**Kick-off: 12 V starter motor for our small car engine**

The engine plant needs an electric starter motor that bolts to the existing gearbox housing. We will build 200,000 a year. The works cost should stay under €40.

**Work.** At least 1.2 kW at the pinion, and at least 25 N m at stall. It must engage with the supply down to 8 V, also when teeth meet end to end. Cranks last up to 5 s, with 30 s between them. Once the engine fires, it must not drive the motor. A kickback of 90 N m at the pinion must break nothing.

**Gearbox.** The spigot bore is 69 mm, on the pinion's axis. There are two bolts: an M10 at 53.8 mm from that axis and an M12 at 61.4 mm, 110 mm apart. The M10 is tightened from behind with a socket 22 mm across.

**Ring gear.** Module 2.25, 20 degrees, stub teeth, cut for a nine-tooth pinion 26 mm across the tips. Its tooth tips pass 9.5 mm from the pinion's axis. Its rear face lies 33.5 mm in front of the mounting face. At rest the pinion must stay at least 2.5 mm clear of it. When cranking, at least 6 mm of full tooth must be in mesh.

**Room.** No more than 200 mm behind the mounting face, and nothing more than 85 mm from the pinion's axis, where the engine block and exhaust begin. Mass no more than 4.5 kg.

**Connections.** The battery cable has an M8 eye. The key's wire has a 6.3 x 0.8 mm push-on receptacle. Current returns through the case.

**Surroundings.** −30 to +90 °C, with road spray on the outside and clutch dust and some water at the pinion.

Processes and suppliers are open.

# The design

**What the pinion has to do**

Nine teeth of module 2.25 put the pitch radius at 10.1 mm. I size the drive for 28 N m at stall, a little over the 25 asked. That is 2.8 kN along the pitch circle, or 2.9 kN square to the tooth. The 90 N m kickback gives 9.5 kN. Everything from tooth to clutch has to carry that.

The ring gear sets the stroke. The pinion's front face rests 30.5 mm ahead of the mounting face, 3 mm short of the ring, and a 12 mm throw puts 9 mm of it into mesh.

**Where the motor goes**

A direct-drive armature would have to make the full 28 N m. With a 3.33:1 reduction it makes 8.4. My core is 44 mm across and 50 mm long. Its laminations (0.43 kg), the yoke (0.43 kg) and the copper (0.47 kg) come to 1.3 kg. Torque follows the motor's volume, so direct drive needs about 4.4 kg of these alone, and the limit for everything is 4.5 kg. The reduction stays.

A planetary stage in line with the pinion is the neat answer, but it stacks lengthwise. A gear face, a carrier bearing and a wall add roughly 21 mm to a layout that already needs 179.5 mm, which leaves no margin under the 200 mm limit. So I set the motor beside the pinion's axis and let the gears share the clutch's length.

The armature's front bearing sits in a boss of 14 mm radius, which must clear the clutch's 40 mm washer. I put the motor 39.5 mm off the pinion's axis. A direct pair at that distance needs a wheel of 39.5 × 40/52 = 30.4 mm pitch radius, while the drum has only 29 mm inside. An idler of 17 teeth between 12 and 40 teeth, module 1.25, keeps the wheel at 25 mm. It costs one more gear, a needle cage, two washers and a pin held at both ends.

**Where the solenoid goes**

A solenoid straight behind the pinion shaft would need no lever. But its can is 45 mm across, and the 68 mm yoke leaves only 5.5 mm beside that axis. Moving the motor out to 34 + 22.5 = 56.5 mm would push its far side to about 92 mm, past the 85 mm limit. So the solenoid stands beside the shaft, 35 mm off the pinion's axis, and works a lever.

The lever's arms are 15 and 21 mm, so 8.5 mm of plunger travel gives 11.9 mm at the fork. After a 0.5 mm gap the shaft moves 11.4 mm. The motor's torque then screws it the last 0.6 mm along a helical spline of 84 mm lead, off the fork, until a ring on its tail meets a step inside the spline tube. The helix pushes with 28 × 2π/0.084 = 2.1 kN at stall, and that force closes inside the tube, not through the ball bearings.

If teeth meet end to end, the shaft still has 8.4 mm to go. The pinion slides on a hexagon and can yield 8.5 mm against a spring of 33 to 64 N. The plunger finishes its stroke, the contacts close, and the pinion snaps in when it turns. The contacts close 1.5 mm before the plunger's stop, which leaves travel for wear.

**The clutch and the shaft under kickback**

The overrunning clutch has rollers of 5 × 12 mm on a 28 mm race, in 9 degree wedges. With nine rollers, 90 N m gives 90/(0.014 × 9) = 714 N along the race and 714/tan 4.5° = 9.1 kN square to it on each roller. That is about 3,700 MPa of contact pressure. Hardened races begin to dent near 4,000. Five rollers would raise it by √(9/5), to about 5,000 MPa, so nine it is.

The pinion shaft is weakest at the 12 mm groove behind its hexagon. With the shaft thrown, the tooth load acts 17 mm ahead of it: 9.5 kN × 17 mm = 160 N m, or 940 MPa in bending, and 1,050 with torsion, before the notch is counted. The core of carburised 16MnCr5 yields near 600, so despite its generous radius, 1.75 mm, the groove must be thicker or the steel stronger. Shaft, tube, gears and pinion are all 16MnCr5, carburised.

**Making 200,000 a year**

The drive housing, gear housing, centre plate and end cover are die-cast in A380, with walls near 3 mm and draft, and fits, joint faces and threads are machined. Three M5 case screws join the front three castings. Two long M5 bolts run outside the yoke and clamp the motor to them.

The cost aim decides the small iron and the lever. Pole shoes, fixed core and plunger are pressed from iron powder, so their shapes have no undercuts. The lever is one moulding in glass-filled nylon. The yoke is cut from tube and its bore is left as drawn. Laminations, washers and the brush plate are stamped. Brush holder and solenoid cap are moulded in phenolic, since they sit beside hot brushes and switching contacts. The pinion is metal injection moulded, which gives teeth, chamfers and hexagon in one shot.

Ball bearings (6004, 6805 and two 608), rollers, needle cage, pins, screws, seals, brushes and commutator are bought.

**Putting it together**

The armature's front bearing, the idler pin and the dowel are pressed into the gear housing. Plunger, lever and pivot pin follow, then the clutch on its tube. The pinion shaft screws through the tube from the front and gets its tail ring. Idler, centre plate, return spring and drive housing follow, and the case screws close the drive. Mesh spring, washer, pinion and collar go on the nose; they are pressed back 3.3 mm to fit the snap ring, and a cap shuts the collar. The solenoid is built and crimped aside, then slid over the plunger. Armature, yoke, brush gear and end cover come last.

**Check against the brief**

- Power, 1.2 kW: designed for 1.4 kW at about 350 A; to be tested.
- Stall, 25 N m: designed for 28; to be tested.
- Kickback, 90 N m: missed on paper at the shaft's groove, the rest to be tested. The clutch race has little in hand, even if all nine rollers share alike, and the tail ring's 90 × 2π/0.084 = 6.7 kN isn't worked out. The front bearing sees about 15 kN against a static rating near 5 kN, and the rear bearing, the armature's front bearing and the idler's needle cage pass their ratings too, so a hard kickback can mark their races. That stays open until bearings of higher static rating are fitted.
- Engaging at 8 V: missed on paper at 90 °C when teeth meet end to end, the rest to be tested. I estimate 60 N at the start of the stroke and 230 N at the contacts. The springs ask 8 N at first and 29 N once the fork takes up the shaft. The hard point is tooth on tooth, 2.5 mm into the plunger's stroke, where they ask about 82 N. The magnet gives 60 × (8.5/6)² = 120 N there at 20 °C, but only some 74 N at 90 °C. It needs a softer mesh spring or more ampere-turns.
- Cranks of 5 s: to be tested. Each path carries 175 A in 3.8 mm² of wire, 46 A/mm², which heats it by some 12 K a second. It suits short cranks only: 5 s add 60 K, and what 30 s of rest takes away must be worked out.
- Engine must not drive the motor: met by the roller clutch.
- Gearbox: met; 69 mm spigot, holes 110.0 mm apart. The spigot's play is still to be set.
- Socket: met; 24 mm of room for 22.
- Ring gear: met; 3 mm clear at rest, 2.5 asked. Behind the chamfers 7.25 mm of full tooth is in mesh, and 6.65 mm before the helix finishes the throw, 6 asked. The collar ahead passes only 0.5 mm inside the ring's tips; runout must be added up.
- Length: met; 179.5 mm to the bolt heads.
- Reach from the pinion's axis: met; about 75 mm.
- Mass: met; 3.8 kg.
- Cost: not costed; parts and labour must be priced against the €40.
- Connections: met; M8 stud, 6.3 × 0.8 mm blade, earth through the case.
- Surroundings: to be tested. A front bearing with seals (not in the parts list yet), a dust washer and a drain guard the nose; O-rings and a gasket guard the solenoid, and a grommet the motor's lead. The other joints have no seal and need sealant against the spray.

Two weak spots remain in the motor. The brush springs start at 18.5 N and lose 3.1 N for each millimetre of wear, so they fall below the 15 N I want after about 1.1 mm; softer, longer ones are needed. And the pole shoes sit on the tube's unmachined bore, so its scatter goes straight into the 0.5 mm air gap, and the shoes must be bored true once screwed in.

design.py (build123d, millimetres) builds the pieces and their assembly, and ends with product, the parts list, where each made piece names the folder of its shop programs. Its other words: bodies: what moves as one, the first standing still; joins: how the copies of a body hold; joints: a tree, each at 0 in the pose drawn; flexible: thin and springy; stops: copies that meet at the end of a range; couples: gears, screws, belts and cables; followers: pushed along until they touch; springs: their two ends; cables: drawn only; order: each copy with the way it comes from, and how far; show: about six seconds of the product at work; stands: false if it is held, hung or bolted down; mounted: what a wall, door or bench holds; set: formed after fitting; tube: a soft hose that may be pinched shut; part_of: the larger machine; in_place: wound, tied or threaded where it sits; yearly: how many are made in a year; spec: the ratings, loads, sizes and flows of such a product; lead: screwed in along its way; aside: pushed off its place meanwhile. Part 1 of 3:

FILE: design.py
"""Offset gear-reduction starter motor, 12 V, standing on its end cover with the pinion up."""
from math import acos, asin, atan2, cos, degrees, dist, pi, radians, sin, sqrt, tan

from build123d import *


def polar(r, angle, about=(0, 0)):
    return about[0] + r * cos(radians(angle)), about[1] + r * sin(radians(angle))


def direction(a, b):
    return degrees(atan2(b[1] - a[1], b[0] - a[0]))


# Heights are measured from the flange's face, places from the pinion's axis.
STOCK, DRAFT, CORE_DRAFT, WALL = 0.5, 1.5, 3, 3  # die castings
PRESS, KNURL_FIT, SEAT_FIT = 0.03, 0.05, 0.008  # tight on diameter: pins, knurls, ball bearings (k5, N7)
PLAY, SLIP = 0.04, 0.01                         # loose on diameter: running fits, seats that slide together

PINION, PINION_OD, PINION_ROOT, ROOT_FILLET, PINION_TURN = (9, 2.25, 0.6), 26, 18, 0.7, 9  # stub teeth for a ring gear of module 2.25, 20 degrees
TIP_CHAMFER, FLANK_CHAMFER, CHAMFER_RUN = 1.5, 1.8, ((15, 0.4), (10.3, 2.4))  # the run lies along the first tooth's idle flank
MOTOR_GEAR, IDLER_GEAR, CLUTCH_GEAR, BACKLASH = (12, 1.25, 0.3), (17, 1.25, 0), (40, 1.25, 0), 0.1

# Helical spline: starts, root and tip diameter. It is right-handed, 30 degrees: the clockwise drive screws the shaft out
HELIX, LEAD = (12, 14.1, 16.6), 84
SPLINE_PLAY, HELIX_GROOVES = 0.2, (3.7, 3.8)  # on diameter; in shaft and tube, along the axis: 0.5 wider than the teeth
HEXAGON, HEXAGON_PLAY, HEXAGON_TURN = (12.2, 14, 0.5), 0.15, 10  # across flats, blank, radius of the corners, which all lie under teeth

# The four axes. The motor covers the pinion shaft's end, so the solenoid stands beside it and works a lever
MOTOR_OFFSET, MOTOR_ANGLE, SOLENOID_OFFSET, SOLENOID_ANGLE = 39.5, 141.5, 35, 15
IDLER_OFFSET = (IDLER_GEAR[0] + CLUTCH_GEAR[0]) * IDLER_GEAR[1] / 2
IDLER_TO_MOTOR = ((IDLER_GEAR[0] + MOTOR_GEAR[0]) / 2 + MOTOR_GEAR[2]) * IDLER_GEAR[1]
IDLER_ANGLE = MOTOR_ANGLE + degrees(acos((MOTOR_OFFSET**2 + IDLER_OFFSET**2 - IDLER_TO_MOTOR**2) / (2 * MOTOR_OFFSET * IDLER_OFFSET)))
MOTOR, IDLER, SOLENOID = polar(MOTOR_OFFSET, MOTOR_ANGLE), polar(IDLER_OFFSET, IDLER_ANGLE), polar(SOLENOID_OFFSET, SOLENOID_ANGLE)
meshed = lambda turn, line, driver, driven: line + 180 + (180 - (turn - line) * driver[0]) / driven[0]
IDLER_TURN = meshed(0, direction(MOTOR, IDLER), MOTOR_GEAR, IDLER_GEAR)
CLUTCH_TURN = meshed(IDLER_TURN, IDLER_ANGLE + 180, IDLER_GEAR, CLUTCH_GEAR)

# Screws, all M5, and the dowel
CASE_R, CASE_ANGLES, BOSS_R = 37.2, (66, 216, 318), 5.5
CASE_SCREWS = [polar(CASE_R, a) for a in CASE_ANGLES]
BOLT_R, BOLT_ANGLES = 37, (21.5, 222.5)
BOLTS = [polar(BOLT_R, a, MOTOR) for a in BOLT_ANGLES]
EAR_R, EAR_ANGLES = 27, (0, 135, -135)
SOLENOID_SCREWS = [polar(EAR_R, SOLENOID_ANGLE + a, SOLENOID) for a in EAR_ANGLES]
DOWEL_ANGLE, DOWEL_D, DOWEL_SLOT, LUG_R = 261, 5, 0.8, 6.3  # the slot points at the idler's pin, and takes up errors of pitch
DOWEL = polar(40, DOWEL_ANGLE)
WEB_ANGLE = (CASE_ANGLES[0] + direction((0, 0), BOLTS[0])) / 2  # between the two screws that stand close
WEB = polar(33, WEB_ANGLE)

# Drive housing. Gearbox face: spigot 69, holes for an M10 and an M12 bolt
MOUNTS = [(polar(53.8, 56.4), 10.6, 9), (polar(61.4, 201.8), 13, 10.3)]  # centre, hole, ear radius
SPIGOT_D, SPIGOT_H, FLANGE_R, FLANGE_BACK, MOUNT_CHAMFER = 69, 4, 36, -14, 1.3
STEP_R, STEP_H, NOSE_R, NOSE_H, RIM_R, RIM_H, MOUTH_R = 31.7, 6.5, 23, 15, 16.7, 22, 14.4
LEDGE_Z, POCKET_Z, PAD_Z, RIB_W = -8, -10.5, -5, 3.6
DRAIN_ANGLE, DRAIN_AT, DRAIN_R = 262, 17.3, 5
FLAT_ANGLE, FLAT_AT = 293.5, 26
FRONT_BEARING, REAR_BEARING, MOTOR_BEARING = (20, 42, 12), (25, 37, 7), (8, 22, 7)  # 6004, 6805, 608
FRONT_BEARING_Z = -5
REGISTER_Z = FRONT_BEARING_Z - 0.15             # the gear housing shuts that bearing in

# Gear housing and centre plate
DRUM_R, ROOF_Z, TUNNEL_W = 32, -17.5, 13.5
DOME_R, DOME_Z, DOME_BOSS_R, DOME_BOSS_Z = 35.5, -39.5, 15.5, -31.5
CEILING_Z = DOME_Z - WALL
PLATE_Z, PLATE_BACK, SEAT_R = -58, -63, 29
CASE_HEAD_Z, SOLENOID_Z, SOCKET_R = -65, -70, 12  # room for a socket on the upper mounting bolt
CAN_BOSS_R, CAN_BOSS_Z, REAR_BOSS_Z = 17.5, -69.2, -69.3
BOLT_BOSS_Z, EAR_WAIST_Z, EAR_SPOT_D, LUG_MOUTH = -71, -64, 13, 7.6
RETAINER, RETAINER_ARM, RETAINER_ANGLES, RETAINER_FILLET = (33, 41, 1.5), (28, 8), (45, 220, 290), 0.75  # arm: reach, width of its seat
REAR_BEARING_Z = PLATE_Z - RETAINER[2] - REAR_BEARING[2] - 0.05
IDLER_PIN_D, IDLER_PIN_L, IDLER_PIN_Z, IDLER_W, THRUST_T, CAGE = 8, 35, -68, 11.5, 1.6, (8, 11, 10)
IDLER_HOLE, IDLER_BOSS_R = (IDLER_PIN_Z - 1, IDLER_PIN_Z + IDLER_PIN_L + 1), 8.5  # inside the drum the boss backs the pin and its washer
IDLER_Z, MOTOR_GEAR_Z = (CEILING_Z + PLATE_Z - IDLER_W) / 2, (PLATE_Z + 1, CEILING_Z - 1.5)

# Shift lever, whose pin a case screw shuts in
PULL, ROD_ARM, FORK_ARM, PAD_R, PIVOT_D, PIVOT_L, LEVER_W, HUB_R = 8.5, 15, 21, 6, 5, 45, 23.6, 5.6
FORK_TRAVEL, FORK_GAP = PULL * FORK_ARM / ROD_ARM, 0.5  # the returning shaft lands on the tube, not on the fork
STROKE, SHIFT_WASHER = FORK_TRAVEL - FORK_GAP, (HELIX[2] + 0.8, 24.4, 1)  # hole, across flats, thickness
SWING = degrees(asin(PULL / 2 / ROD_ARM))
ROD_D, ROD_HEAD_D, ROD_HEAD_H = 5, 11, 2.5
PIVOT_X, PIVOT_Y = polar(CASE_R, CASE_ANGLES[2] - SOLENOID_ANGLE)[0], -28.5
PIVOT_Z = ROOF_Z - ROD_HEAD_H - PAD_R - PULL / 2
FORK_Z = PIVOT_Z - FORK_TRAVEL / 2 + PAD_R

# Pinion shaft and what it carries
JOURNAL_D, JOURNAL_TOP, SHANK_D, SHAFT_STOP = FRONT_BEARING[0] - PLAY, -2, 15.4, STROKE + 0.6  # the helix draws the shaft off the fork
THRUST_Z, THRUST_D, THRUST_H = FORK_Z + SHIFT_WASHER[2] + FORK_GAP, 24, 2.5
TIP_D, TIP_Z, TAIL_D, TAIL_Z, HELIX_Z, NECK_Z, NECK_CORNER = 12, 37.6, 14, -66.3, -62.5, -44.7, 0.6
PINION_Z, PINION_W, DUST_WASHER, YIELD = 17, 13.5, (HEXAGON[1] + 0.3, 27.4, 1), 8.5
DUST_WASHER_Z = PINION_Z - DUST_WASHER[2]
RUN_OUT_D, RUN_OUT_R = 12, 1.75  # the hexagon ends in a round groove, on whose rear flank the dust washer stops
RUN_OUT_Z = DUST_WASHER_Z - YIELD + sqrt(RUN_OUT_R**2 - (RUN_OUT_R - (DUST_WASHER[0] - RUN_OUT_D) / 2)**2)
SHANK_FILLET, THRUST_FILLET, MESH_SPRING_Z = 1, 0.5, JOURNAL_TOP + 0.25  # the mesh spring is centred on the shank's fillet
COLLAR_Z, COLLAR_D, COLLAR_H, COLLAR_RELIEF = PINION_Z + PINION_W, 18, 9.5, 3.8  # relieved to slide back over the hexagon
FRONT_RING, TAIL_RING = (TIP_D, 1, 36), (TAIL_D, 1, -64.2)  # DIN 7993: shaft, wire, height
PLUG_D, PLUG_T, PLUG_SEAT, PLUG_FIT, DIMPLE_D, DIMPLE_H = 15, 0.8, 1.6, 0.08, 5, 0.7  # dust cap, tight in a bored seat

# Roller clutch
RACE_D, TUBE_END_D, TUBE_TOP, CLUTCH_Z, CLUTCH_W, CLUTCH_WASHER = 28, 24, -39.2, -55.4, 12.4, (24.1, 40, 1)
TUBE_BORE, TUBE_RECESS, TUBE_SEAT = HELIX[1] + SPLINE_PLAY, HELIX[2] + 0.6, REAR_BEARING[0] + 0.015  # m5
TUBE_STOP_Z = TAIL_RING[2] + TAIL_RING[1] / 2 + SHAFT_STOP  # the helix's thrust ends here, inside the tube, and spares the bearings
LIP_WALL, LIP_L, LIP_OVERLAP, LIP_T = 1, 0.7, 0.6, 0.4  # the tube's end as formed, and as rolled over the rear bearing
CLUTCH_CHAMFER = 1.5  # the teeth clear the motor bearing's boss while the retainer springs
ROLLERS, ROLLER_D, ROLLER_L, WEDGE, ROLLER_ANGLE, ROLLER_RUN = 9, 5, 12, 9, 8, 1.2
ROLLER = polar((RACE_D - PLAY + ROLLER_D) / 2, ROLLER_ANGLE)
POCKET_ANGLES = [CLUTCH_TURN + 360 * k / ROLLERS for k in range(ROLLERS)]
CIRCLIP, CIRCLIP_GROOVE = (22.9, 29, 1.2), 1.3  # DIN 471, 24 x 1.2
TUBE_FLANGE_Z, RACE_TOP = CLUTCH_Z - 0.05, CLUTCH_Z + CLUTCH_W - 0.2
CIRCLIP_Z = CLUTCH_Z + CLUTCH_W + 0.1 + CLUTCH_WASHER[2]
ROLLER_SPRINGS_Z = (CLUTCH_W / 4, 3 * CLUTCH_W / 4)  # two fill each pocket

# Motor
YOKE_D, YOKE_BORE, YOKE_Z, YOKE_L, REGISTER_D, REGISTER_H = 68, 61, -72, 76, 65.5, 2.5
COVER_Z, COVER_R = YOKE_Z - YOKE_L, 35
PAD_TOP, COVER_FLOOR, COVER_BEARING_Z = COVER_Z - 21.5, COVER_Z - 23.5, COVER_Z - 27.5  # the brush plate stands on two pads
COVER_BACK, BOLT_HEAD_Z, PAD_SPOT_D = COVER_FLOOR - WALL, COVER_FLOOR - WALL - 0.5, 13
END_PLAY, KEY_ANGLE, KEY_D, KEY_H = 0.6, 135, 3.6, 2.2  # a peg on the brush lid sets the poles to the brushes
NOTCH, NOTCH_D = polar(31.2, KEY_ANGLE), 4.2
FLANGE_Z = 4 - COVER_BEARING_Z                  # the flange above the floor
BOLT_L, BOLT_THREAD, BOLT_SHANK, BOLT_HEAD = -1 - BOLT_HEAD_Z, 20, 4.5, (8, 3.5)
CORE_D, CORE_BORE, LAMINATIONS, LAMINATION_T, SLOTS, SLOT_R, AIR_GAP = 44, 12, 50, 1, 21, 18.2, 0.5
CORE_L, POLE_Z, POLE_W, POLES, END_TURNS = LAMINATIONS * LAMINATION_T, YOKE_Z - YOKE_L / 2, 14, (0, 90, 180, 270), 11
CORE_Z, SHOE_W, SHOE_T, COUNTERSINK_D = POLE_Z - CORE_L / 2, 25, 2.5, 11.2
WIRE_D, LINER_T, LINER_CUFF, SLOT_MOUTH = 2.3, 0.2, 1.5, 1.2  # wire 2.2 with its enamel
SLOT = (2 * WIRE_D + 2 * LINER_T + 0.2, WIRE_D + 2 * LINER_T + 0.1)
LAMINATION_BORE, CORE_SHOULDER = CORE_BORE - KNURL_FIT, 12.5
COMMUTATOR_D, COMMUTATOR_BORE, COMMUTATOR_L, RISER = 28, 10, 20, 3
COMMUTATOR_Z = CORE_Z - END_TURNS - COMMUTATOR_L
BRUSH_L, BRUSH_W, BRUSH_H, BRUSH_SEAT = 12, 8, 12, 6
HOLDER_R, HOLDER_BORE_R, HOLDER_T, HOLDER_H, PIGTAIL_R = 30.7, 15.5, 2.2, 14.5, 23
BRUSH_PLATE, EARTH_ANGLES, LIVE_ANGLES, RIVET_D = (32, 60, 2), (33, 213), (113, 293), 3  # the pigtails are brazed at these angles
PLATE_SCREWS, HOLDER_RIVETS = [polar(23.5, a) for a in EARTH_ANGLES], [polar(25.5, a + 27) for a in EARTH_ANGLES]
HOLDER_Z, KEY = PAD_TOP + BRUSH_PLATE[2], polar(HOLDER_R - 0.3, KEY_ANGLE)
BRUSH_Z, LID_TOP = HOLDER_Z + HOLDER_T + BRUSH_H / 2, HOLDER_Z + HOLDER_H + HOLDER_T
BRUSH_SPRING_R = COMMUTATOR_D / 2 + BRUSH_L - BRUSH_SEAT
GROMMET_ANGLE, GROMMET_Z, GROMMET_W, LEAD_D = 315, COVER_Z - 7.5, 10, 5  # in a notch of the cover's rim

# Solenoid: a crimped unit that slides over the plunger
CAN_D, CAN_T, CAN_L, CAN_CORNER, SKIRT_T, CAN_FLANGE = 45, 2, 38, 4, 1, (22.5, 5.3, 2.5)  # flange: hole, ear radius, thickness
GUIDE, PLUNGER_D, PLUNGER_L, POLE_H, FIXED_CORE_T = (22, 23, CAN_L - 0.3), 21.8, 27.5, 14, 5
CAN_HOLE, BOBBIN_BORE, SKIRT_R = GUIDE[1] + 0.1, (GUIDE[1] + 0.8, GUIDE[1] + 0.15), CAN_D / 2 - SKIRT_T
ROD_END_D, ROD_END_L, CONTACT_ROD_D, CONTACT_ROD_HEAD = 4, 15, 4, (8.8, 1.5)
PLUNGER_BORE, CAN_Z = ROD_END_D - KNURL_FIT, SOLENOID_Z - CAN_FLANGE[2]
FIXED_CORE_Z = CAN_Z - CAN_L
PLUNGER_Z = FIXED_CORE_Z + POLE_H + PULL
BOBBIN_L, BOBBIN_R, SPRING_SEAT, LEAD_R, PEG_D = CAN_L - CAN_T - 0.1, 20.2, 13.5, 15, 3
COIL_R, COIL_Z, COIL_L = (13.1, 17.5, 20), FIXED_CORE_Z + 1.6, BOBBIN_L - 5.7
CAP_Z, CAP_R, CAP_WALL, CAP_FLANGE_H, CAP_SEAL = FIXED_CORE_Z - FIXED_CORE_T, 20, 2.1, 5, (40, 1.5)
CAP_SEAL_Z, CRIMP_Z, CAN_GASKET, GASKET_GAP = CAP_Z - 2, CAP_Z - CAP_FLANGE_H, (25, 31, 2), 1.6
CLIP, SLEEVE, LEAD_HOLE, SOLDER_HOLE = (3.2, 7, 0.6), (2, 3.2, FIXED_CORE_T + 1), 3, 2
BUSH_FLANGE, CONTACT, INSULATOR, OVERTRAVEL = 2, (7.4, 24, 2.5), (4.3, 9, 1.5), 1.5  # the insulator passes between the studs' heads
BUSH_Z = CAP_Z - 12
CONTACT_Z = BUSH_Z - BUSH_FLANGE - CONTACT[2]
STUD_R, STUD_AF, STUD_HEAD, STUD_L, STUD_NECK = 11.5, 11, 5.5, 22, 4.3
BLADE_R, BLADE_W, BLADE_T, BLADE_RIVET_D, BLADE = 9.5, 6.3, 0.8, 2, (3.5, 9.5, 11, 0.8)  # heel and reach from the rivet, rise, bend radius
STUD_SEAL, STUD_SEAL_SEAT = (7, 1.5), (9.6, 2)  # O-ring, squeezed a fifth
CAP_HOLES = [((0, STUD_R), 4.1), ((0, -STUD_R), 4.1), ((BLADE_R, 0), BLADE_RIVET_D / 2 + 0.05)]
CAP_FLOOR = CONTACT_Z - PULL + OVERTRAVEL - STUD_HEAD
CAP_BACK = CAP_FLOOR - 4.2
EYE_Z, EYE_ANGLE, EYE_T, LOCK_T = CAP_BACK - 6.8, 197, 1.2, 0.5

# Springs: wire, outside diameter, active coils, free length, fitted length
MESH_SPRING = (1.5, 19.1, 2.5, 26.5, DUST_WASHER_Z - MESH_SPRING_Z)
RETURN_SPRING = (1.4, 23.8, 3, 34, FRONT_BEARING_Z - THRUST_Z - THRUST_H)
PLUNGER_SPRING = (0.8, 9, 7, 28, PULL + SPRING_SEAT - CONTACT_ROD_HEAD[1])
CONTACT_SPRING = (1, 7, 5, 12.6, 10)
BRUSH_SPRING = (0.7, 5.4, 7.5, 14.5, HOLDER_R - HOLDER_T - BRUSH_SPRING_R)
ROLLER_SPRING = (0.3, 4.4, 2.5, 6.5, 3)
CLIPS_Z = (BUSH_Z + CONTACT_SPRING[4], CONTACT_Z - INSULATOR[2] - CLIP[2])
PLUNGER_SPRING_Z = PLUNGER_Z - PULL - SPRING_SEAT

AXIS, UP = (0, 0), (Align.CENTER, Align.CENTER, Align.MIN)


def outline(*corners):
    """A flat face through corners (x, y) or (x, y, radius)."""
    face = Face(Wire.make_polygon([c[:2] for c in corners]))
    for x, y, r in (c for c in corners if len(c) == 3):
        face = face.fillet_2d(r, [face.vertices().sort_by_distance((x, y, 0))[0]])
    return face if face.normal_at().Z > 0 else -face


def belt(*wheels):
    """The face inside a belt laid anticlockwise round wheels (centre, radius); a negative radius is a hollow."""
    pairs = list(zip(wheels, wheels[1:] + wheels[:1]))
    normals = [direction(a, b) - degrees(acos((r - s) / dist(a, b))) for (a, r), (b, s) in pairs]
    edges = []
    for ((a, r), (b, s)), before, after in zip(pairs, normals[-1:] + normals, normals):
        sweep = (after - before) % 360 if r > 0 else -((before - after) % 360)
        edges.append(Edge.make_three_point_arc(*(polar(r, before + sweep * t, a) for t in (0, 0.5, 1))))
        edges.append(Edge.make_line(polar(r, after, a), polar(s, after, b)))
    return Face(Wire(edges))


def disc(r, at=(0, 0)):
    return Face(Wire.make_circle(r, Plane(origin=(*at, 0))))


def drafted(shape, z0, z1, angle):
    """A flat shape raised from height z0 to z1, narrowing by angle on the way."""
    prisms = [Solid.extrude(f.translate((0, 0, z0)), (0, 0, z1 - z0)) for f in shape.faces()]
    start = Plane(origin=(0, 0, z0), z_dir=(0, 0, z1 - z0))
    return [p.draft([f for f in p.faces() if f.bounding_box().size.Z > 0.01], start, angle) for p in prisms]


def cored(shape, z0, z1, angle, radius=0.9):
    """The same, with the edge of its end rounded."""
    return [p.fillet(radius, p.faces().sort_by(Axis.Z)[-(z1 > z0)].edges()) for p in drafted(shape, z0, z1, angle)]


def revolved(*corners, at=(0, 0)):
    """A round solid from the corners (r, z) or (r, z, radius) of its half section."""
    with BuildPart() as p:
        with BuildSketch(Plane.XZ):
            add(outline(*corners))
        revolve(axis=Axis.Z)
    return p.solid().translate((*at, 0))


def bore(d, z0, z1, at=(0, 0)):
    return Solid.make_cylinder(d / 2, abs(z1 - z0), Plane(origin=(*at, min(z0, z1))))


def radial(angle, z):
    """Turns a piece's z axis outward, at an angle round the upright axis."""
    return Pos(0, 0, z) * Rot(0, 0, angle) * Rot(0, 90, 0)


def gear(size, tip=None, root=None, arcs=1):
    """Involute teeth, the first on +x; each flank is drawn as so many arcs."""
    teeth, module, shift = size
    pitch, pressure = teeth * module / 2, radians(20)
    base, tip, root = pitch * cos(pressure), tip or gear_tip(size), root or pitch - module * (1.25 - shift)
    at_pitch = (module * (pi / 2 + 2 * shift * tan(pressure)) - BACKLASH) / (2 * pitch) + tan(pressure) - pressure
    half = lambda r: degrees(at_pitch - tan(a := acos(min(1, base / r))) + a)
    radii = [root + (tip - root) * k / (2 * arcs) for k in range(2 * arcs + 1)]
    flanks = [[polar(r, 360 * k / teeth + side * half(r)) for r in radii[::-side]] for k in range(teeth) for side in (-1, 1)]
    edges = []
    for flank, following in zip(flanks, flanks[1:] + flanks[:1]):
        a, b = Vector(flank[-1]), Vector(following[0])
        edges += [Edge.make_three_point_arc(*flank[2 * k:2 * k + 3]) for k in range(arcs)]
        edges.append(Edge.make_three_point_arc(a, (a + b).normalized() * a.length, b))
    return Face(Wire(edges))


def hexagon(play=0):
    """The shaft's drive profile, or with play the hole that slides on it."""
    with BuildSketch() as s:
        RegularPolygon((HEXAGON[0] + play) / 2, 6, major_radius=False, rotation=HEXAGON_TURN)
        fillet(s.vertices(), HEXAGON[2] + play / 2)
    return s.sketch.face()


def helix_grooves(d0, d1, width, z0, z1, turn=0):
    """The grooves of the helical spline, between two diameters and two heights."""
    section = Pos(0, 0, z0) * sector(d0 / 2, d1 / 2, 180 * width / LEAD)
    groove = Solid.extrude_linear_with_rotation(section, (0, 0, z0), (0, 0, z1 - z0), 360 * (z1 - z0) / LEAD)
    return [groove.rotate(Axis.Z, turn + 360 * (z0 / LEAD + k / HELIX[0])) for k in range(HELIX[0])]


def sector(r0, r1, angle):
    """A piece of a ring, from -angle to angle."""
    return (disc(r1) - disc(r0)).face().intersect(outline((0, 0), polar(2 * r1, -angle), polar(2 * r1, angle))).face()


def gear_tip(size):
    return size[1] * (size[0] / 2 + 1 + size[2])

# ---------------------------------------------------------------- castings

def drive_housing_casting():
    (upper, _, upper_r), (lower, _, lower_r) = MOUNTS
    back, bulge = FLANGE_BACK - STOCK, (-29, 20.3)
    with BuildPart() as p:
        # flange with its ears, the ledge behind it and the lug of the third case screw
        add(drafted(belt((AXIS, FLANGE_R), (upper, upper_r), ((4.6, 46.3), -3), (BOLTS[0], 5.2), ((-5.6, 40.5), -4.2),
                         (AXIS, FLANGE_R), ((-24.5, 35.5), -6), (bulge, 8.6), ((-43, 15.5), -5), ((-51, 7.3), -4.5),
                         (BOLTS[1], 5.8), (lower, lower_r)), STOCK, back, -DRAFT))
        add(drafted(belt((BOLTS[0], 5.2), ((bulge[0], 21.6), 8.6), (BOLTS[1], 5.8), ((-40, -5), 2)), LEDGE_Z, back, -DRAFT))
        add(drafted(disc(BOSS_R, CASE_SCREWS[2]), PAD_Z, back, -DRAFT))
        # four pockets between the ribs, with pads for two case screws
        with BuildSketch(mode=Mode.PRIVATE) as pockets:
            Polygon((-28.5, 18.6), (-58, -12.4), lower, (-52, -30.2), (-20.3, -31.6), (-20.3, -10))
            Polygon((9.2, 25), (31.7, 11), (34.7, 38), upper, (22, 47.3), (9.2, 41.2))
            Circle(SPIGOT_D / 2 + STOCK + 0.2, mode=Mode.SUBTRACT)
            for centre, _, r in MOUNTS:
                add(disc(r + 0.3, centre), mode=Mode.SUBTRACT)
                add(belt((AXIS, RIB_W / 2), (centre, RIB_W / 2)), mode=Mode.SUBTRACT)
            fillet(pockets.vertices(), 1.6)
        add(cored(pockets.sketch, STOCK, POCKET_Z, CORE_DRAFT), mode=Mode.SUBTRACT)
        add(drafted(belt((CASE_SCREWS[0], 5.3), ((9, 33.5), 3)), PAD_Z, POCKET_Z - 1, -CORE_DRAFT))
        add(drafted(belt((CASE_SCREWS[1], 5), ((-33.6, -29.3), -3), ((-28.5, -31), 2), ((-22, -29.5), 3.2), ((-26, -21), 2)), PAD_Z, POCKET_Z - 1, -CORE_DRAFT))
        # stepped nose, its flat, and the rim with its drain
        spigot = SPIGOT_D / 2 + STOCK
        add(revolved((0, 0), (spigot, 0), (spigot - 0.1, SPIGOT_H - 1.5), (spigot - 1.6, SPIGOT_H), (STEP_R + 0.2, SPIGOT_H),
                     (STEP_R, STEP_H, 1), (NOSE_R + 0.3, STEP_H, 4.5), (NOSE_R, NOSE_H, 3), (0, NOSE_H)))
        add(drafted(outline((FLAT_AT + 1, -25), (40, -25), (40, 25), (FLAT_AT + 1, 25)).rotate(Axis.Z, FLAT_ANGLE),
                    SPIGOT_H + 1, STEP_H + 0.5, -25), mode=Mode.SUBTRACT)
        for wall, z0, mode in ((0, STEP_H - 1, Mode.ADD), (1.5, NOSE_H, Mode.SUBTRACT)):
            with BuildSketch(mode=Mode.PRIVATE) as rim:
                Circle(RIM_R - wall)
                SlotCenterPoint(polar(DRAIN_AT / 2, DRAIN_ANGLE), polar(DRAIN_AT, DRAIN_ANGLE), 2 * (DRAIN_R - wall))
                fillet(rim.vertices().filter_by(lambda v: abs(dist(AXIS, (v.X, v.Y)) - RIM_R + wall) < 0.01 and v.Y < -5), 0.8 + wall)
            add(drafted(rim.sketch, RIM_H, z0, CORE_DRAFT if wall else -DRAFT), mode=mode)
            if not wall:
                fillet(p.edges(Select.NEW), 0.6)
        fillet(p.faces().sort_by(Axis.Z)[-1].edges(), 0.4)
        # cored from behind
        seat, top = FRONT_BEARING[1] / 2, FRONT_BEARING_Z + FRONT_BEARING[2] - STOCK
        add(revolved((0, back), (seat - 0.25, back), (seat - 0.9, top), (seat - 2.2, top), (seat - 2.5, NOSE_H - WALL),
                     (MOUTH_R + 0.2, NOSE_H - WALL), (MOUTH_R, NOSE_H), (0, NOSE_H)), mode=Mode.SUBTRACT)
        with BuildSketch(mode=Mode.PRIVATE) as hollows:
            Circle(DRUM_R - 1)
            Circle(seat + 3.5, mode=Mode.SUBTRACT)
            for angle in (0, 60, 120):
                Rectangle(80, 2.5, rotation=angle, mode=Mode.SUBTRACT)
            fillet(hollows.vertices(), 2)
        add(cored(hollows.sketch, back, SPIGOT_H - 1.5, 2.5), mode=Mode.SUBTRACT)
        for hollow in (belt(((-32.3, 19.6), 3), ((-25.5, 25.3), 2.2)), disc(2.2, (-59.3, -9.3)), disc(2, (-16.3, -31.2)), disc(2, (32.9, 11))):
            add(cored(hollow, back, -WALL, CORE_DRAFT), mode=Mode.SUBTRACT)
        for centre, d, _ in MOUNTS:
            add(drafted(disc(d / 2 - 0.25, centre), back, STOCK, 2.5), mode=Mode.SUBTRACT)
        for at, z in [(at, STOCK) for at in BOLTS] + [(at, PAD_Z) for at in CASE_SCREWS]:
            add(drafted(disc(1.95, at), back, z, 2.2), mode=Mode.SUBTRACT)
    return p.part


def make_drive_housing():
    with BuildPart() as p:
        add(drive_housing_casting())
        add(revolved((SPIGOT_D / 2, 0), (80, 0), (80, RIM_H), (SPIGOT_D / 2, RIM_H)), mode=Mode.SUBTRACT)
        split(bisect_by=Plane.XY.offset(FLANGE_BACK))
        add(bore(FRONT_BEARING[1] - SEAT_FIT, FLANGE_BACK, FRONT_BEARING_Z + FRONT_BEARING[2]), mode=Mode.SUBTRACT)
        for at, d, mouth in [(at, d, d + MOUNT_CHAMFER) for at, d, _ in MOUNTS] + [(at, 5, 5.8) for at in BOLTS]:
            add(revolved((0, FLANGE_BACK), (d / 2, FLANGE_BACK), (d / 2, (d - mouth) / 2), (mouth / 2, 0), (0, 0), at=at), mode=Mode.SUBTRACT)
        for at in CASE_SCREWS:  # the tap and its drill run out beside the spigot
            add(revolved((0, FLANGE_BACK), (2.5, FLANGE_BACK), (2.5, PAD_Z + 1.6), (2.1, PAD_Z + 1.6), (2.1, PAD_Z + 2.95), (0, PAD_Z + 3.7), at=at), mode=Mode.SUBTRACT)
    return p.part


def gear_housing_casting():
    front, back = FLANGE_BACK + STOCK, PLATE_Z - STOCK
    inward = lambda at: polar(DRUM_R - 4, direction(AXIS, at))
    with BuildPart() as p:
        # drum, register, lever tunnel and motor dome
        add(drafted(disc(DRUM_R), front, back, -1))
        add(drafted(disc(FRONT_BEARING[1] / 2 + 0.3), REGISTER_Z + STOCK, front, -DRAFT))
        add(cored(belt((AXIS, TUNNEL_W / 2 + WALL + 0.75), (SOLENOID, TUNNEL_W / 2 + WALL + 0.75)), back, ROOF_Z + WALL, 1, 5))
        add(revolved((0, back), (DOME_R, back), (DOME_R - 0.5, DOME_Z, 10.5), (DOME_BOSS_R + 0.2, DOME_Z, 1.5),
                     (DOME_BOSS_R, DOME_BOSS_Z, 4), (0, DOME_BOSS_Z), at=MOTOR))
        add(drafted(disc(15.5, IDLER), DOME_Z + 0.5, back, -DRAFT))
        add(drafted(disc(7.5, IDLER), DOME_BOSS_Z + 3, DOME_Z, -DRAFT))
        # screw tubes, a rib to the outer one, the dowel's lug and the lid of the plunger's hole
        for at in CASE_SCREWS + BOLTS[:1]:
            add(drafted(belt((at, 5), (inward(at), 5)), front, back, -0.9))
        add(drafted(disc(5, BOLTS[1]), front, back, -0.9))
        add(drafted(disc(5, WEB), front, back, -0.9))
        add(drafted(disc(2.2, polar(DRUM_R + 0.3, CASE_ANGLES[2] + 11)), ROOF_Z, back, -0.9))  # wall beside the pivot's hole
        add(drafted(belt((BOLTS[1], 1), (inward(BOLTS[1]), 1)), ROOF_Z, DOME_Z - 8, -DRAFT))
        add(drafted(belt((DOWEL, LUG_R), (inward(DOWEL), LUG_R)), PLATE_Z + 6, back, -DRAFT))
        add(drafted(disc(15, SOLENOID), PLATE_Z + 4, back, -DRAFT))
        # rooms of the lever and the gears
        with BuildSketch(mode=Mode.PRIVATE) as room:
            Circle(DRUM_R - WALL)
            add(belt((AXIS, TUNNEL_W / 2), (SOLENOID, TUNNEL_W / 2)))
            add(belt((AXIS, 8), (polar(DRUM_R - 1, WEB_ANGLE), 2.2)))
            add([disc(MOTOR_BEARING[1] / 2 + 3, MOTOR), disc(IDLER_BOSS_R, IDLER)], mode=Mode.SUBTRACT)
        add(drafted(room.sketch, ROOF_Z, back, -1), mode=Mode.SUBTRACT)
        with BuildPart(mode=Mode.SUBTRACT):
            add(revolved((0, back), (DOME_R - WALL, back), (DOME_R - WALL - 0.7, CEILING_Z, 7), (0, CEILING_Z), at=MOTOR))
            add(drafted(disc(13.3, IDLER), back, CEILING_Z, 2))
            for at in BOLTS:
                add(drafted(disc(5.2, at), back, CEILING_Z, -2), mode=Mode.SUBTRACT)
        for side in (-1, 1):
            y = side * (LEVER_W / 2 + 2.6)
            lug = belt(((PIVOT_X - 4, y), 1.9), ((DRUM_R, y), 1.9)).rotate(Axis.Z, SOLENOID_ANGLE) & disc(DRUM_R - 1.5)
            add(drafted(lug, PIVOT_Z - 6, ROOF_Z, -DRAFT))
        # cored holes
        add(drafted(disc(FRONT_BEARING[1] / 2 - 2.7), REGISTER_Z + STOCK, ROOF_Z, 2), mode=Mode.SUBTRACT)
        add(bearing_core(MOTOR_BEARING, CEILING_Z, CEILING_Z + MOTOR_BEARING[2], MOTOR), mode=Mode.SUBTRACT)
        add(drafted(disc(3.5, IDLER), CEILING_Z, IDLER_HOLE[1] - STOCK, CORE_DRAFT), mode=Mode.SUBTRACT)
        add(drafted(disc(2, DOWEL), back, PLATE_Z + 6, CORE_DRAFT), mode=Mode.SUBTRACT)
        for at in CASE_SCREWS + BOLTS:
            add(revolved((0, back), (3.3, back), (2.7, (front + back) / 2), (3.3, front), (0, front), at=at), mode=Mode.SUBTRACT)
    return p.part


def bearing_core(bearing, mouth, floor, at=(0, 0)):
    """The cored pocket for a bearing, with a relief that frees its inner ring."""
    r, deep, way = bearing[1] / 2, abs(floor - mouth), 1 if floor > mouth else -1
    corners = [(0, 0), (r - 0.3, 0), (r - 0.7, deep - STOCK), (r - 2, deep - STOCK), (r - 2.3, deep + 1), (0, deep + 1)]
    return revolved(*[(x, mouth + way * z) for x, z in corners], at=at)


def make_gear_housing():
    register = (FRONT_BEARING[1] - PLAY) / 2
    with BuildPart() as p:
        add(gear_housing_casting())
        split(bisect_by=Plane.XY.offset(PLATE_Z))
        add(revolved((0, REGISTER_Z), (register, REGISTER_Z), (register, FLANGE_BACK), (80, FLANGE_BACK), (80, 5), (0, 5)), mode=Mode.SUBTRACT)
        add(bore(MOTOR_BEARING[1] - SEAT_FIT, CEILING_Z, CEILING_Z + MOTOR_BEARING[2], MOTOR), mode=Mode.SUBTRACT)
        add(bore(IDLER_PIN_D - PRESS, CEILING_Z, IDLER_HOLE[1], IDLER), mode=Mode.SUBTRACT)
        add(bore(DOWEL_D - PRESS, PLATE_Z, PLATE_Z + 6, DOWEL), mode=Mode.SUBTRACT)
        add(Rot(0, 0, SOLENOID_ANGLE) * Pos(PIVOT_X, 0, PIVOT_Z) * Rot(-90, 0, 0) * bore(PIVOT_D + 2 * SLIP, -40, PIVOT_Y + PIVOT_L), mode=Mode.SUBTRACT)
    return p.part


def centre_plate_casting():
    front, ears = PLATE_Z + STOCK, SOLENOID_Z - STOCK
    with BuildPart() as p:
        for at, r in [((0, 0), DRUM_R + 0.8), (MOTOR, DOME_R), (SOLENOID, 15.2), (DOWEL, LUG_R + 0.2), (SOLENOID_SCREWS[0], LUG_R),
                      (polar(33, DOWEL_ANGLE), LUG_R + 0.2), *((at, 6.2) for at in [*CASE_SCREWS, *BOLTS, WEB])]:
            add(drafted(disc(r, at), front, PLATE_BACK, -CORE_DRAFT))
        add(revolved((0, PLATE_BACK), (SEAT_R + 0.2, PLATE_BACK), (SEAT_R, PLATE_Z - 1.5, 2.5), (0, PLATE_Z - 1.5), at=SOLENOID))
        add(drafted(disc(SOCKET_R, MOUNTS[0][0]), PLATE_BACK, front, -CORE_DRAFT), mode=Mode.SUBTRACT)
        # seats of the yoke and the can, and bosses
        yoke_seat, r = YOKE_Z - STOCK, REGISTER_D / 2
        add(revolved((r - 2.2, PLATE_BACK), (DOME_R + 0.1, PLATE_BACK), (DOME_R - 0.2, yoke_seat), (r - 0.3, yoke_seat),
                     (r - 0.5, YOKE_Z + REGISTER_H + 0.4), (r - 1.8, YOKE_Z + REGISTER_H + 0.4), at=MOTOR))
        add(drafted(disc(CAN_BOSS_R, SOLENOID), PLATE_BACK, CAN_BOSS_Z, CORE_DRAFT))
        add(drafted(disc(REAR_BEARING[1] / 2 + 3.5), PLATE_BACK, REAR_BOSS_Z, CORE_DRAFT))
        add(drafted(disc(8, IDLER), PLATE_BACK, IDLER_PIN_Z - 4, CORE_DRAFT))
        for at, z in [(at, CASE_HEAD_Z) for at in CASE_SCREWS + [DOWEL]]:
            add(drafted(disc(BOSS_R, at), PLATE_BACK, z, CORE_DRAFT))
        with BuildPart():
            for at in BOLTS:
                add(drafted(disc(BOSS_R + 0.3, at), PLATE_BACK, BOLT_BOSS_Z, CORE_DRAFT))
            add(drafted(disc(r - 0.5, MOTOR), YOKE_Z + REGISTER_H + 0.4, yoke_seat, -CORE_DRAFT), mode=Mode.SUBTRACT)
        for at in SOLENOID_SCREWS:
            add(drafted(disc(BOSS_R + 0.3, at), PLATE_BACK, ears, DRAFT))
        near = SOLENOID_SCREWS[1]  # this boss grows into the yoke's seat
        add(drafted(belt((near, 5), (polar(3, direction(near, MOTOR), near), 5)), PLATE_BACK, ears, DRAFT))
        # cored holes
        add(bearing_core(REAR_BEARING, front, REAR_BEARING_Z), mode=Mode.SUBTRACT)
        add(drafted(disc(gear_tip(MOTOR_GEAR) + 0.6, MOTOR), front, IDLER_PIN_Z - 4, -CORE_DRAFT), mode=Mode.SUBTRACT)
        add(drafted(disc(PLUNGER_D / 2 + 0.7, SOLENOID), front, CAN_BOSS_Z, -2.5), mode=Mode.SUBTRACT)
        add(drafted(disc(3.5, IDLER), front, IDLER_HOLE[0] + STOCK, CORE_DRAFT), mode=Mode.SUBTRACT)
        add(drafted(disc(2, DOWEL), front, CASE_HEAD_Z, CORE_DRAFT), mode=Mode.SUBTRACT)
        for at in CASE_SCREWS:
            add(drafted(disc(2.7, at), CASE_HEAD_Z, front, -2.5), mode=Mode.SUBTRACT)
        for at in BOLTS:
            add(revolved((0, front), (3.3, front), (2.7, BOLT_BOSS_Z), (2.8, yoke_seat), (0, yoke_seat), at=at), mode=Mode.SUBTRACT)
        for at in SOLENOID_SCREWS:
            add(revolved((0, front), (1.95, front), (1.5, EAR_WAIST_Z), (1.95, ears), (0, ears), at=at), mode=Mode.SUBTRACT)
    return p.part


def make_centre_plate():
    with BuildPart() as p:
        add(centre_plate_casting())
        split(bisect_by=Plane.XY.offset(PLATE_Z), keep=Keep.BOTTOM)
        add(bore(REAR_BEARING[1] + SLIP, PLATE_Z, REAR_BEARING_Z), mode=Mode.SUBTRACT)
        add(bore(IDLER_PIN_D + 2 * SLIP, PLATE_Z, IDLER_HOLE[0], IDLER), mode=Mode.SUBTRACT)
        add(Pos(*MOTOR, YOKE_Z + REGISTER_H + 0.1) * make_washer(REGISTER_D - 12, REGISTER_D, -10), mode=Mode.SUBTRACT)
        split(bisect_by=Plane.XY.offset(YOKE_Z))
        extrude(Pos(0, 0, PLATE_Z) * retainer_plan(0.25), -RETAINER[2], mode=Mode.SUBTRACT)
        add(bore(CAN_GASKET[1] + 0.2, SOLENOID_Z + GASKET_GAP, SOLENOID_Z, SOLENOID), mode=Mode.SUBTRACT)
        with BuildSketch(Plane.XY.offset(PLATE_Z)), Locations(DOWEL):
            SlotCenterToCenter(DOWEL_SLOT, DOWEL_D + 2 * SLIP, rotation=direction(DOWEL, IDLER))
        extrude(amount=CASE_HEAD_Z - PLATE_Z, mode=Mode.SUBTRACT)
        for at in SOLENOID_SCREWS:
            add([bore(5, PLATE_Z, SOLENOID_Z, at), bore(EAR_SPOT_D, SOLENOID_Z, YOKE_Z, at)], mode=Mode.SUBTRACT)
        add(revolved((0, PLATE_Z - LUG_MOUTH / 2), (LUG_MOUTH / 2, PLATE_Z), (0, PLATE_Z), at=SOLENOID_SCREWS[0]), mode=Mode.SUBTRACT)
    return p.part


def end_cover_casting():
    front, r, boss = COVER_Z + STOCK, REGISTER_D / 2, MOTOR_BEARING[1] / 2 + 3.5
    with BuildPart() as p:
        add(revolved((0, front), (COVER_R + 0.3, front), (COVER_R - 0.3, COVER_BACK, 4), (boss + 0.3, COVER_BACK, 1.5), (boss, -FLANGE_Z, 2), (0, -FLANGE_Z)))
        for angle in BOLT_ANGLES:
            add(drafted(disc(BOSS_R + 0.4, polar(BOLT_R, angle)), front, BOLT_HEAD_Z, DRAFT))
        add(revolved((0, front), (r - 0.3, front), (r - 0.5, COVER_Z - REGISTER_H + 0.4), (HOLDER_R + 1.1, COVER_Z - REGISTER_H + 0.4),
                     (HOLDER_R + 0.4, COVER_FLOOR, 1), (boss, COVER_FLOOR, 1), (boss - 0.3, HOLDER_Z), (0, HOLDER_Z)), mode=Mode.SUBTRACT)
        add(drafted(disc(KEY_D / 2 + 0.5, KEY), front, HOLDER_Z + HOLDER_H - 1, DRAFT), mode=Mode.SUBTRACT)
        add(bearing_core(MOTOR_BEARING, HOLDER_Z, COVER_BEARING_Z), mode=Mode.SUBTRACT)
        for angle in BOLT_ANGLES:
            add(drafted(disc(2.6, polar(BOLT_R, angle)), front, BOLT_HEAD_Z, -DRAFT), mode=Mode.SUBTRACT)
        for at in PLATE_SCREWS:
            add(drafted(disc(6, at), COVER_FLOOR, PAD_TOP + STOCK, CORE_DRAFT))
            add(drafted(disc(2.25, at), COVER_BACK, PAD_TOP + STOCK, -CORE_DRAFT), mode=Mode.SUBTRACT)
    return p.part


def grommet_notch(tight=0):
    half = GROMMET_W / 2 + tight
    return Solid.make_box(16, 2 * half, 30, Plane(origin=(COVER_R - 8, -half, GROMMET_Z - half))).rotate(Axis.Z, GROMMET_ANGLE)


def make_end_cover():
    with BuildPart() as p:
        add(end_cover_casting())
        split(bisect_by=Plane.XY.offset(COVER_Z), keep=Keep.BOTTOM)
        add(bore(REGISTER_D, COVER_Z, COVER_Z - REGISTER_H - 0.1), mode=Mode.SUBTRACT)
        add(bore(MOTOR_BEARING[1] + SLIP, HOLDER_Z, COVER_BEARING_Z), mode=Mode.SUBTRACT)
        add([bore(PAD_SPOT_D, PAD_TOP, HOLDER_Z, at) for at in PLATE_SCREWS], mode=Mode.SUBTRACT)
        add(grommet_notch(), mode=Mode.SUBTRACT)
    return p.part


# ---------------------------------------------------------------- drive

def make_pinion():
    r = PINION_OD / 2
    with BuildPart() as p:
        with BuildSketch(mode=Mode.PRIVATE) as teeth:
            add(gear(PINION, r, PINION_ROOT / 2, arcs=2))
            fillet(teeth.vertices().filter_by(lambda v: dist(AXIS, (v.X, v.Y)) < PINION_ROOT / 2 + 0.01), ROOT_FILLET)
        add(drafted(teeth.sketch, 0, PINION_W, 0.25))
        add(revolved((r - TIP_CHAMFER, PINION_W), (r + 1, PINION_W), (r + 1, PINION_W - TIP_CHAMFER - 1)), mode=Mode.SUBTRACT)
        # the chamfers let the teeth slip past those of the ring gear
        groove = drafted(belt(*[(at, FLANK_CHAMFER + 1) for at in CHAMFER_RUN]), PINION_W + 1, PINION_W - FLANK_CHAMFER + 0.05, 45)
        with PolarLocations(0, PINION[0]):
            add(groove, mode=Mode.SUBTRACT)
        extrude(hexagon(HEXAGON_PLAY), PINION_W, mode=Mode.SUBTRACT)
    return p.part


def make_dust_washer():
    return make_washer(*DUST_WASHER)

def pinion_shaft_section():
    """Half section before hexagon, helix, neck and grooves are made."""
    tip, front, shank, journal, flange, rear, tail = (d / 2 for d in (TIP_D, HEXAGON[1], SHANK_D, JOURNAL_D, THRUST_D, HELIX[2], TAIL_D))
    return [(0, TIP_Z), (tip - 0.4, TIP_Z), (tip, TIP_Z - 0.4), (tip, COLLAR_Z + 0.4), (front, COLLAR_Z - 0.6), (front, RUN_OUT_Z),
            (shank, RUN_OUT_Z), (shank, JOURNAL_TOP, SHANK_FILLET), (journal, JOURNAL_TOP), (journal, THRUST_Z + THRUST_H),
            (flange, THRUST_Z + THRUST_H), (flange, THRUST_Z), (rear, THRUST_Z, THRUST_FILLET), (rear, HELIX_Z + 0.8), (tail, HELIX_Z),
            (tail, TAIL_Z + 0.5), (tail - 0.5, TAIL_Z), (0, TAIL_Z)]


def make_pinion_shaft():
    with BuildPart() as p:
        add(revolved(*pinion_shaft_section()))
        extrude(Pos(0, 0, RUN_OUT_Z) * (disc(SHANK_D) - hexagon()), TIP_Z, mode=Mode.SUBTRACT)
        with Locations((0, 0, RUN_OUT_Z)):
            Torus(RUN_OUT_D / 2 + RUN_OUT_R, RUN_OUT_R, mode=Mode.SUBTRACT)
        add(revolved((TAIL_D / 2, NECK_Z, NECK_CORNER), (THRUST_D / 2, NECK_Z), (THRUST_D / 2, TUBE_TOP), (TAIL_D / 2, TUBE_TOP, NECK_CORNER)), mode=Mode.SUBTRACT)
        add(helix_grooves(HELIX[1], HELIX[2] + 1, HELIX_GROOVES[0], HELIX_Z - 1, NECK_Z + 1), mode=Mode.SUBTRACT)
        for d, wire, z in (FRONT_RING, TAIL_RING):
            with Locations((0, 0, z)):
                Torus(d / 2, wire / 2, mode=Mode.SUBTRACT)
    return p.part


def collar_section():
    d, wire, z = FRONT_RING
    r, hole, pocket, relief, seat = COLLAR_D / 2, d / 2 + 0.1, (d + wire) / 2 + 0.1, HEXAGON[1] / 2 + 0.15, z - wire / 2 - COLLAR_Z
    return [(hole, COLLAR_RELIEF), (relief, COLLAR_RELIEF), (relief, 0), (r - 0.4, 0), (r, 0.4), (r, COLLAR_H - 0.2), (r - 0.2, COLLAR_H),
            (PLUG_D / 2, COLLAR_H), (PLUG_D / 2, COLLAR_H - PLUG_SEAT), (pocket, COLLAR_H - PLUG_SEAT), (pocket, seat), (hole, seat)]


def make_stop_collar():
    return revolved(*collar_section())


def make_dust_cap():
    underside = [(0, -DIMPLE_H), (DIMPLE_D / 2, -DIMPLE_H), (DIMPLE_D / 2 + DIMPLE_H, 0), ((PLUG_D + PLUG_FIT) / 2, 0)]
    return revolved(*underside, *[(r, z + PLUG_T) for r, z in reversed(underside)])


def make_washer(hole, d, t):
    with BuildPart() as p:
        with BuildSketch():
            Circle(d / 2)
            Circle(hole / 2, mode=Mode.SUBTRACT)
        extrude(amount=t)
    return p.part


def make_shift_washer():
    """It takes the spinning flange's rub; the fork's cheeks hold it by two flats."""
    hole, across, t = SHIFT_WASHER
    with BuildPart() as p:
        with BuildSketch() as plan:
            RegularPolygon(across / 2, 6, major_radius=False)
            fillet(plan.vertices(), 1)
            Circle(hole / 2, mode=Mode.SUBTRACT)
        extrude(amount=t)
    return p.part


def retainer_plan(play=0):
    reach, width = RETAINER_ARM
    with BuildSketch() as s:
        Circle(RETAINER[1] / 2 + play)
        for angle in RETAINER_ANGLES:
            SlotCenterPoint(polar(reach / 2, angle), polar(reach, angle), width - 0.5 + 2 * play)
    return s.sketch


def make_bearing_retainer():
    """It shuts the rear bearing in; its arms lie under the gear housing's rim, and spring when the thrown shaft meets its stop."""
    with BuildPart() as p:
        extrude(retainer_plan(), RETAINER[2])
        fillet(p.edges().filter_by(Axis.Z).filter_by(lambda e: dist(AXIS, tuple(e.center())[:2]) < RETAINER[1] / 2 + 0.01), RETAINER_FILLET)
        Hole(RETAINER[0] / 2)
    return p.part


def make_clutch_washer():
    return make_washer(*CLUTCH_WASHER)


def spline_tube_section(rolled=True):
    """Half section before the bore and the circlip's groove are cut."""
    front, race, seat, flange = (TUBE_END_D - PLAY) / 2, (RACE_D - PLAY) / 2, TUBE_SEAT / 2, TUBE_FLANGE_Z
    shoulder, back, end = REAR_BEARING_Z + REAR_BEARING[2], REAR_BEARING_Z, REAR_BEARING_Z + 0.2
    tip = back - (LIP_T if rolled else LIP_L)
    lip = [(seat, back), (seat + LIP_OVERLAP, back), (seat + LIP_OVERLAP, tip)] if rolled else [(seat, tip + 0.3), (seat - 0.3, tip)]
    return [(0, TUBE_TOP), (front - 0.5, TUBE_TOP), (front, TUBE_TOP - 0.5), (front, RACE_TOP), (race - 0.3, RACE_TOP), (race, RACE_TOP - 0.3),
            (race, flange), (CLUTCH_WASHER[1] / 2, flange),
            (CLUTCH_WASHER[1] / 2, flange - 2.2), (seat + 1.7, flange - 2.2), (seat + 1.7, shoulder), (seat, shoulder), *lip,
            (seat - LIP_WALL, tip), (seat - LIP_WALL, end), (0, end)]


def make_spline_tube(rolled=True):
    with BuildPart() as p:
        add(revolved(*spline_tube_section(rolled)))
        add(Pos(0, 0, CIRCLIP_Z) * make_washer(CIRCLIP[0], TUBE_END_D + 1, CIRCLIP_GROOVE), mode=Mode.SUBTRACT)
        add(revolved((0, TUBE_TOP), (TUBE_BORE / 2 + 0.5, TUBE_TOP), (TUBE_BORE / 2, TUBE_TOP - 0.5), (TUBE_BORE / 2, TUBE_STOP_Z),
                     (TUBE_RECESS / 2, TUBE_STOP_Z), (TUBE_RECESS / 2, REAR_BEARING_Z), (0, REAR_BEARING_Z)), mode=Mode.SUBTRACT)
        add(helix_grooves(HELIX[1] - 1, HELIX[2] + SPLINE_PLAY, HELIX_GROOVES[1], TUBE_STOP_Z - 1, TUBE_TOP + 1, 180 / HELIX[0]), mode=Mode.SUBTRACT)
    return p.part


def clutch_pockets():
    """The bore with its pockets. Each ramp is an off-centre arc, which keeps the wedge angle wherever the roller jams;
    the gear drives clockwise, seen from the pinion."""
    lean, r, track = ROLLER_ANGLE + WEDGE, ROLLER_D / 2, dist(AXIS, ROLLER) * cos(radians(WEDGE))
    centre, end, seat = polar(-track, lean, ROLLER), lean + degrees(ROLLER_RUN / track), ROLLER[1] - r - ROLLER_SPRING[4]
    wall = polar(r, end + 90, polar(track, end, centre))
    with BuildSketch() as pocket:
        Polygon((8, seat), (RACE_D, seat), polar(8, end, wall), polar(-8, end, wall))
        add(disc(track + r, centre), mode=Mode.INTERSECT)
        fillet(pocket.vertices().sort_by(Axis.X)[-2:], 1.2)
    with BuildSketch() as s:
        Circle(RACE_D / 2 - 0.3)
        with PolarLocations(0, ROLLERS):
            add(pocket.sketch)
    return s.sketch.face()


def make_clutch_gear():
    r = gear_tip(CLUTCH_GEAR)
    with BuildPart() as p:
        extrude(gear(CLUTCH_GEAR), CLUTCH_W)
        add(revolved((r - CLUTCH_CHAMFER, CLUTCH_W), (r + 1, CLUTCH_W), (r + 1, CLUTCH_W - CLUTCH_CHAMFER - 1)), mode=Mode.SUBTRACT)
        extrude(clutch_pockets(), CLUTCH_W, mode=Mode.SUBTRACT)
        Hole(RACE_D / 2)
    return p.part


def make_idler():
    with BuildPart() as p:
        extrude(gear(IDLER_GEAR), IDLER_W)
        Hole(CAGE[1] / 2)
    return p.part


def make_shift_lever():
    half, fork_end, rod_end = LEVER_W / 2, -FORK_ARM - 3, ROD_ARM + 2.5
    throat, slot, cheek = HELIX[2] / 2 + 0.5, ROD_D / 2 + 0.2, SHIFT_WASHER[1] / 2 + 0.4
    parted = lambda shape: drafted(shape, 0, PAD_R + 1, 1)[0] + drafted(shape, 0, -PAD_R, 1)[0]
    with BuildPart() as p:
        with BuildSketch(Plane.XZ):
            with Locations((-FORK_ARM, 0), (ROD_ARM, 0)):
                Circle(PAD_R)
            Rectangle(80, 20, align=(Align.CENTER, Align.MAX), mode=Mode.SUBTRACT)
            Polygon((fork_end - 1, -1.2), (0, -4.8), (rod_end + 1, -3), (rod_end + 1, 2.5), (0, 3), (fork_end - 1, 2.5))
        extrude(amount=LEVER_W, both=True)
        with BuildSketch(mode=Mode.PRIVATE) as plan:
            Polygon((fork_end, throat), (-2, throat), (-2, 0), (2, 0), (2, slot), (rod_end, slot), (rod_end, 5), (rod_end - 3, 6), (2, 6),
                    (2, half), (-9, half), (-13, cheek + 2), (fork_end, cheek + 2))
            mirror(about=Plane.XZ)
        add(parted(plan.sketch), mode=Mode.INTERSECT)
        # a round hub of one wall joins the four arms
        add(Rot(90, 0, 0) * bore(2 * HUB_R, -LEVER_W, LEVER_W) & parted(Face.make_rect(4 * HUB_R, LEVER_W)))
        for y in (cheek + 0.9, -cheek - 0.9):
            add(drafted(belt(((fork_end + 1.2, y), 0.9), ((-FORK_ARM + 3, y), 0.9)), 1, PAD_R + 2.2, 0.7))
        add(Rot(90, 0, 0) * bore(PIVOT_D + 0.2, -LEVER_W, LEVER_W), mode=Mode.SUBTRACT)
    return p.part


# ---------------------------------------------------------------- motor

def armature_shaft_section():
    """The front end slides into its bearing; the rear bearing is pressed on and slides into the cover."""
    front, rear = (MOTOR_BEARING[0] - SLIP) / 2, (MOTOR_BEARING[0] + SEAT_FIT) / 2
    collector, core, tip = (COMMUTATOR_BORE + KNURL_FIT) / 2, CORE_BORE / 2, gear_tip(MOTOR_GEAR)
    top, end = CEILING_Z + MOTOR_BEARING[2] - 0.2, COVER_BEARING_Z + END_PLAY
    shoulder, step = end + MOTOR_BEARING[2], COMMUTATOR_Z + COMMUTATOR_L
    return [(0, top), (front - 0.5, top), (front, top - 0.5), (front, CEILING_Z), (core, CEILING_Z), (core, MOTOR_GEAR_Z[1]), (tip, MOTOR_GEAR_Z[1]),
            (tip, MOTOR_GEAR_Z[0]), (CORE_SHOULDER / 2, MOTOR_GEAR_Z[0]), (CORE_SHOULDER / 2, CORE_Z + CORE_L), (core, CORE_Z + CORE_L),
            (core, step + 1), (core - 0.5, step), (collector, step), (collector, shoulder), (rear, shoulder),
            (rear, end + 0.5), (rear - 0.5, end), (0, end)]


def cut_teeth(size, z0, z1):
    """What the hob takes away between two heights."""
    return Solid.extrude((disc(gear_tip(size) + 1) - gear(size, gear_tip(size) + 0.1)).face().translate((0, 0, z0)), (0, 0, z1 - z0))


def make_armature_shaft():
    with BuildPart() as p:
        add(revolved(*armature_shaft_section()))
        add(cut_teeth(MOTOR_GEAR, *MOTOR_GEAR_Z), mode=Mode.SUBTRACT)
    return p.part


def make_lamination():
    with BuildPart() as p:
        with BuildSketch():
            Circle(CORE_D / 2)
            Circle(LAMINATION_BORE / 2, mode=Mode.SUBTRACT)
            with PolarLocations(SLOT_R, SLOTS):
                SlotOverall(*SLOT, mode=Mode.SUBTRACT)
                Rectangle(5, SLOT_MOUTH, align=(Align.MIN, Align.CENTER), mode=Mode.SUBTRACT)
        extrude(amount=LAMINATION_T)
    return p.part
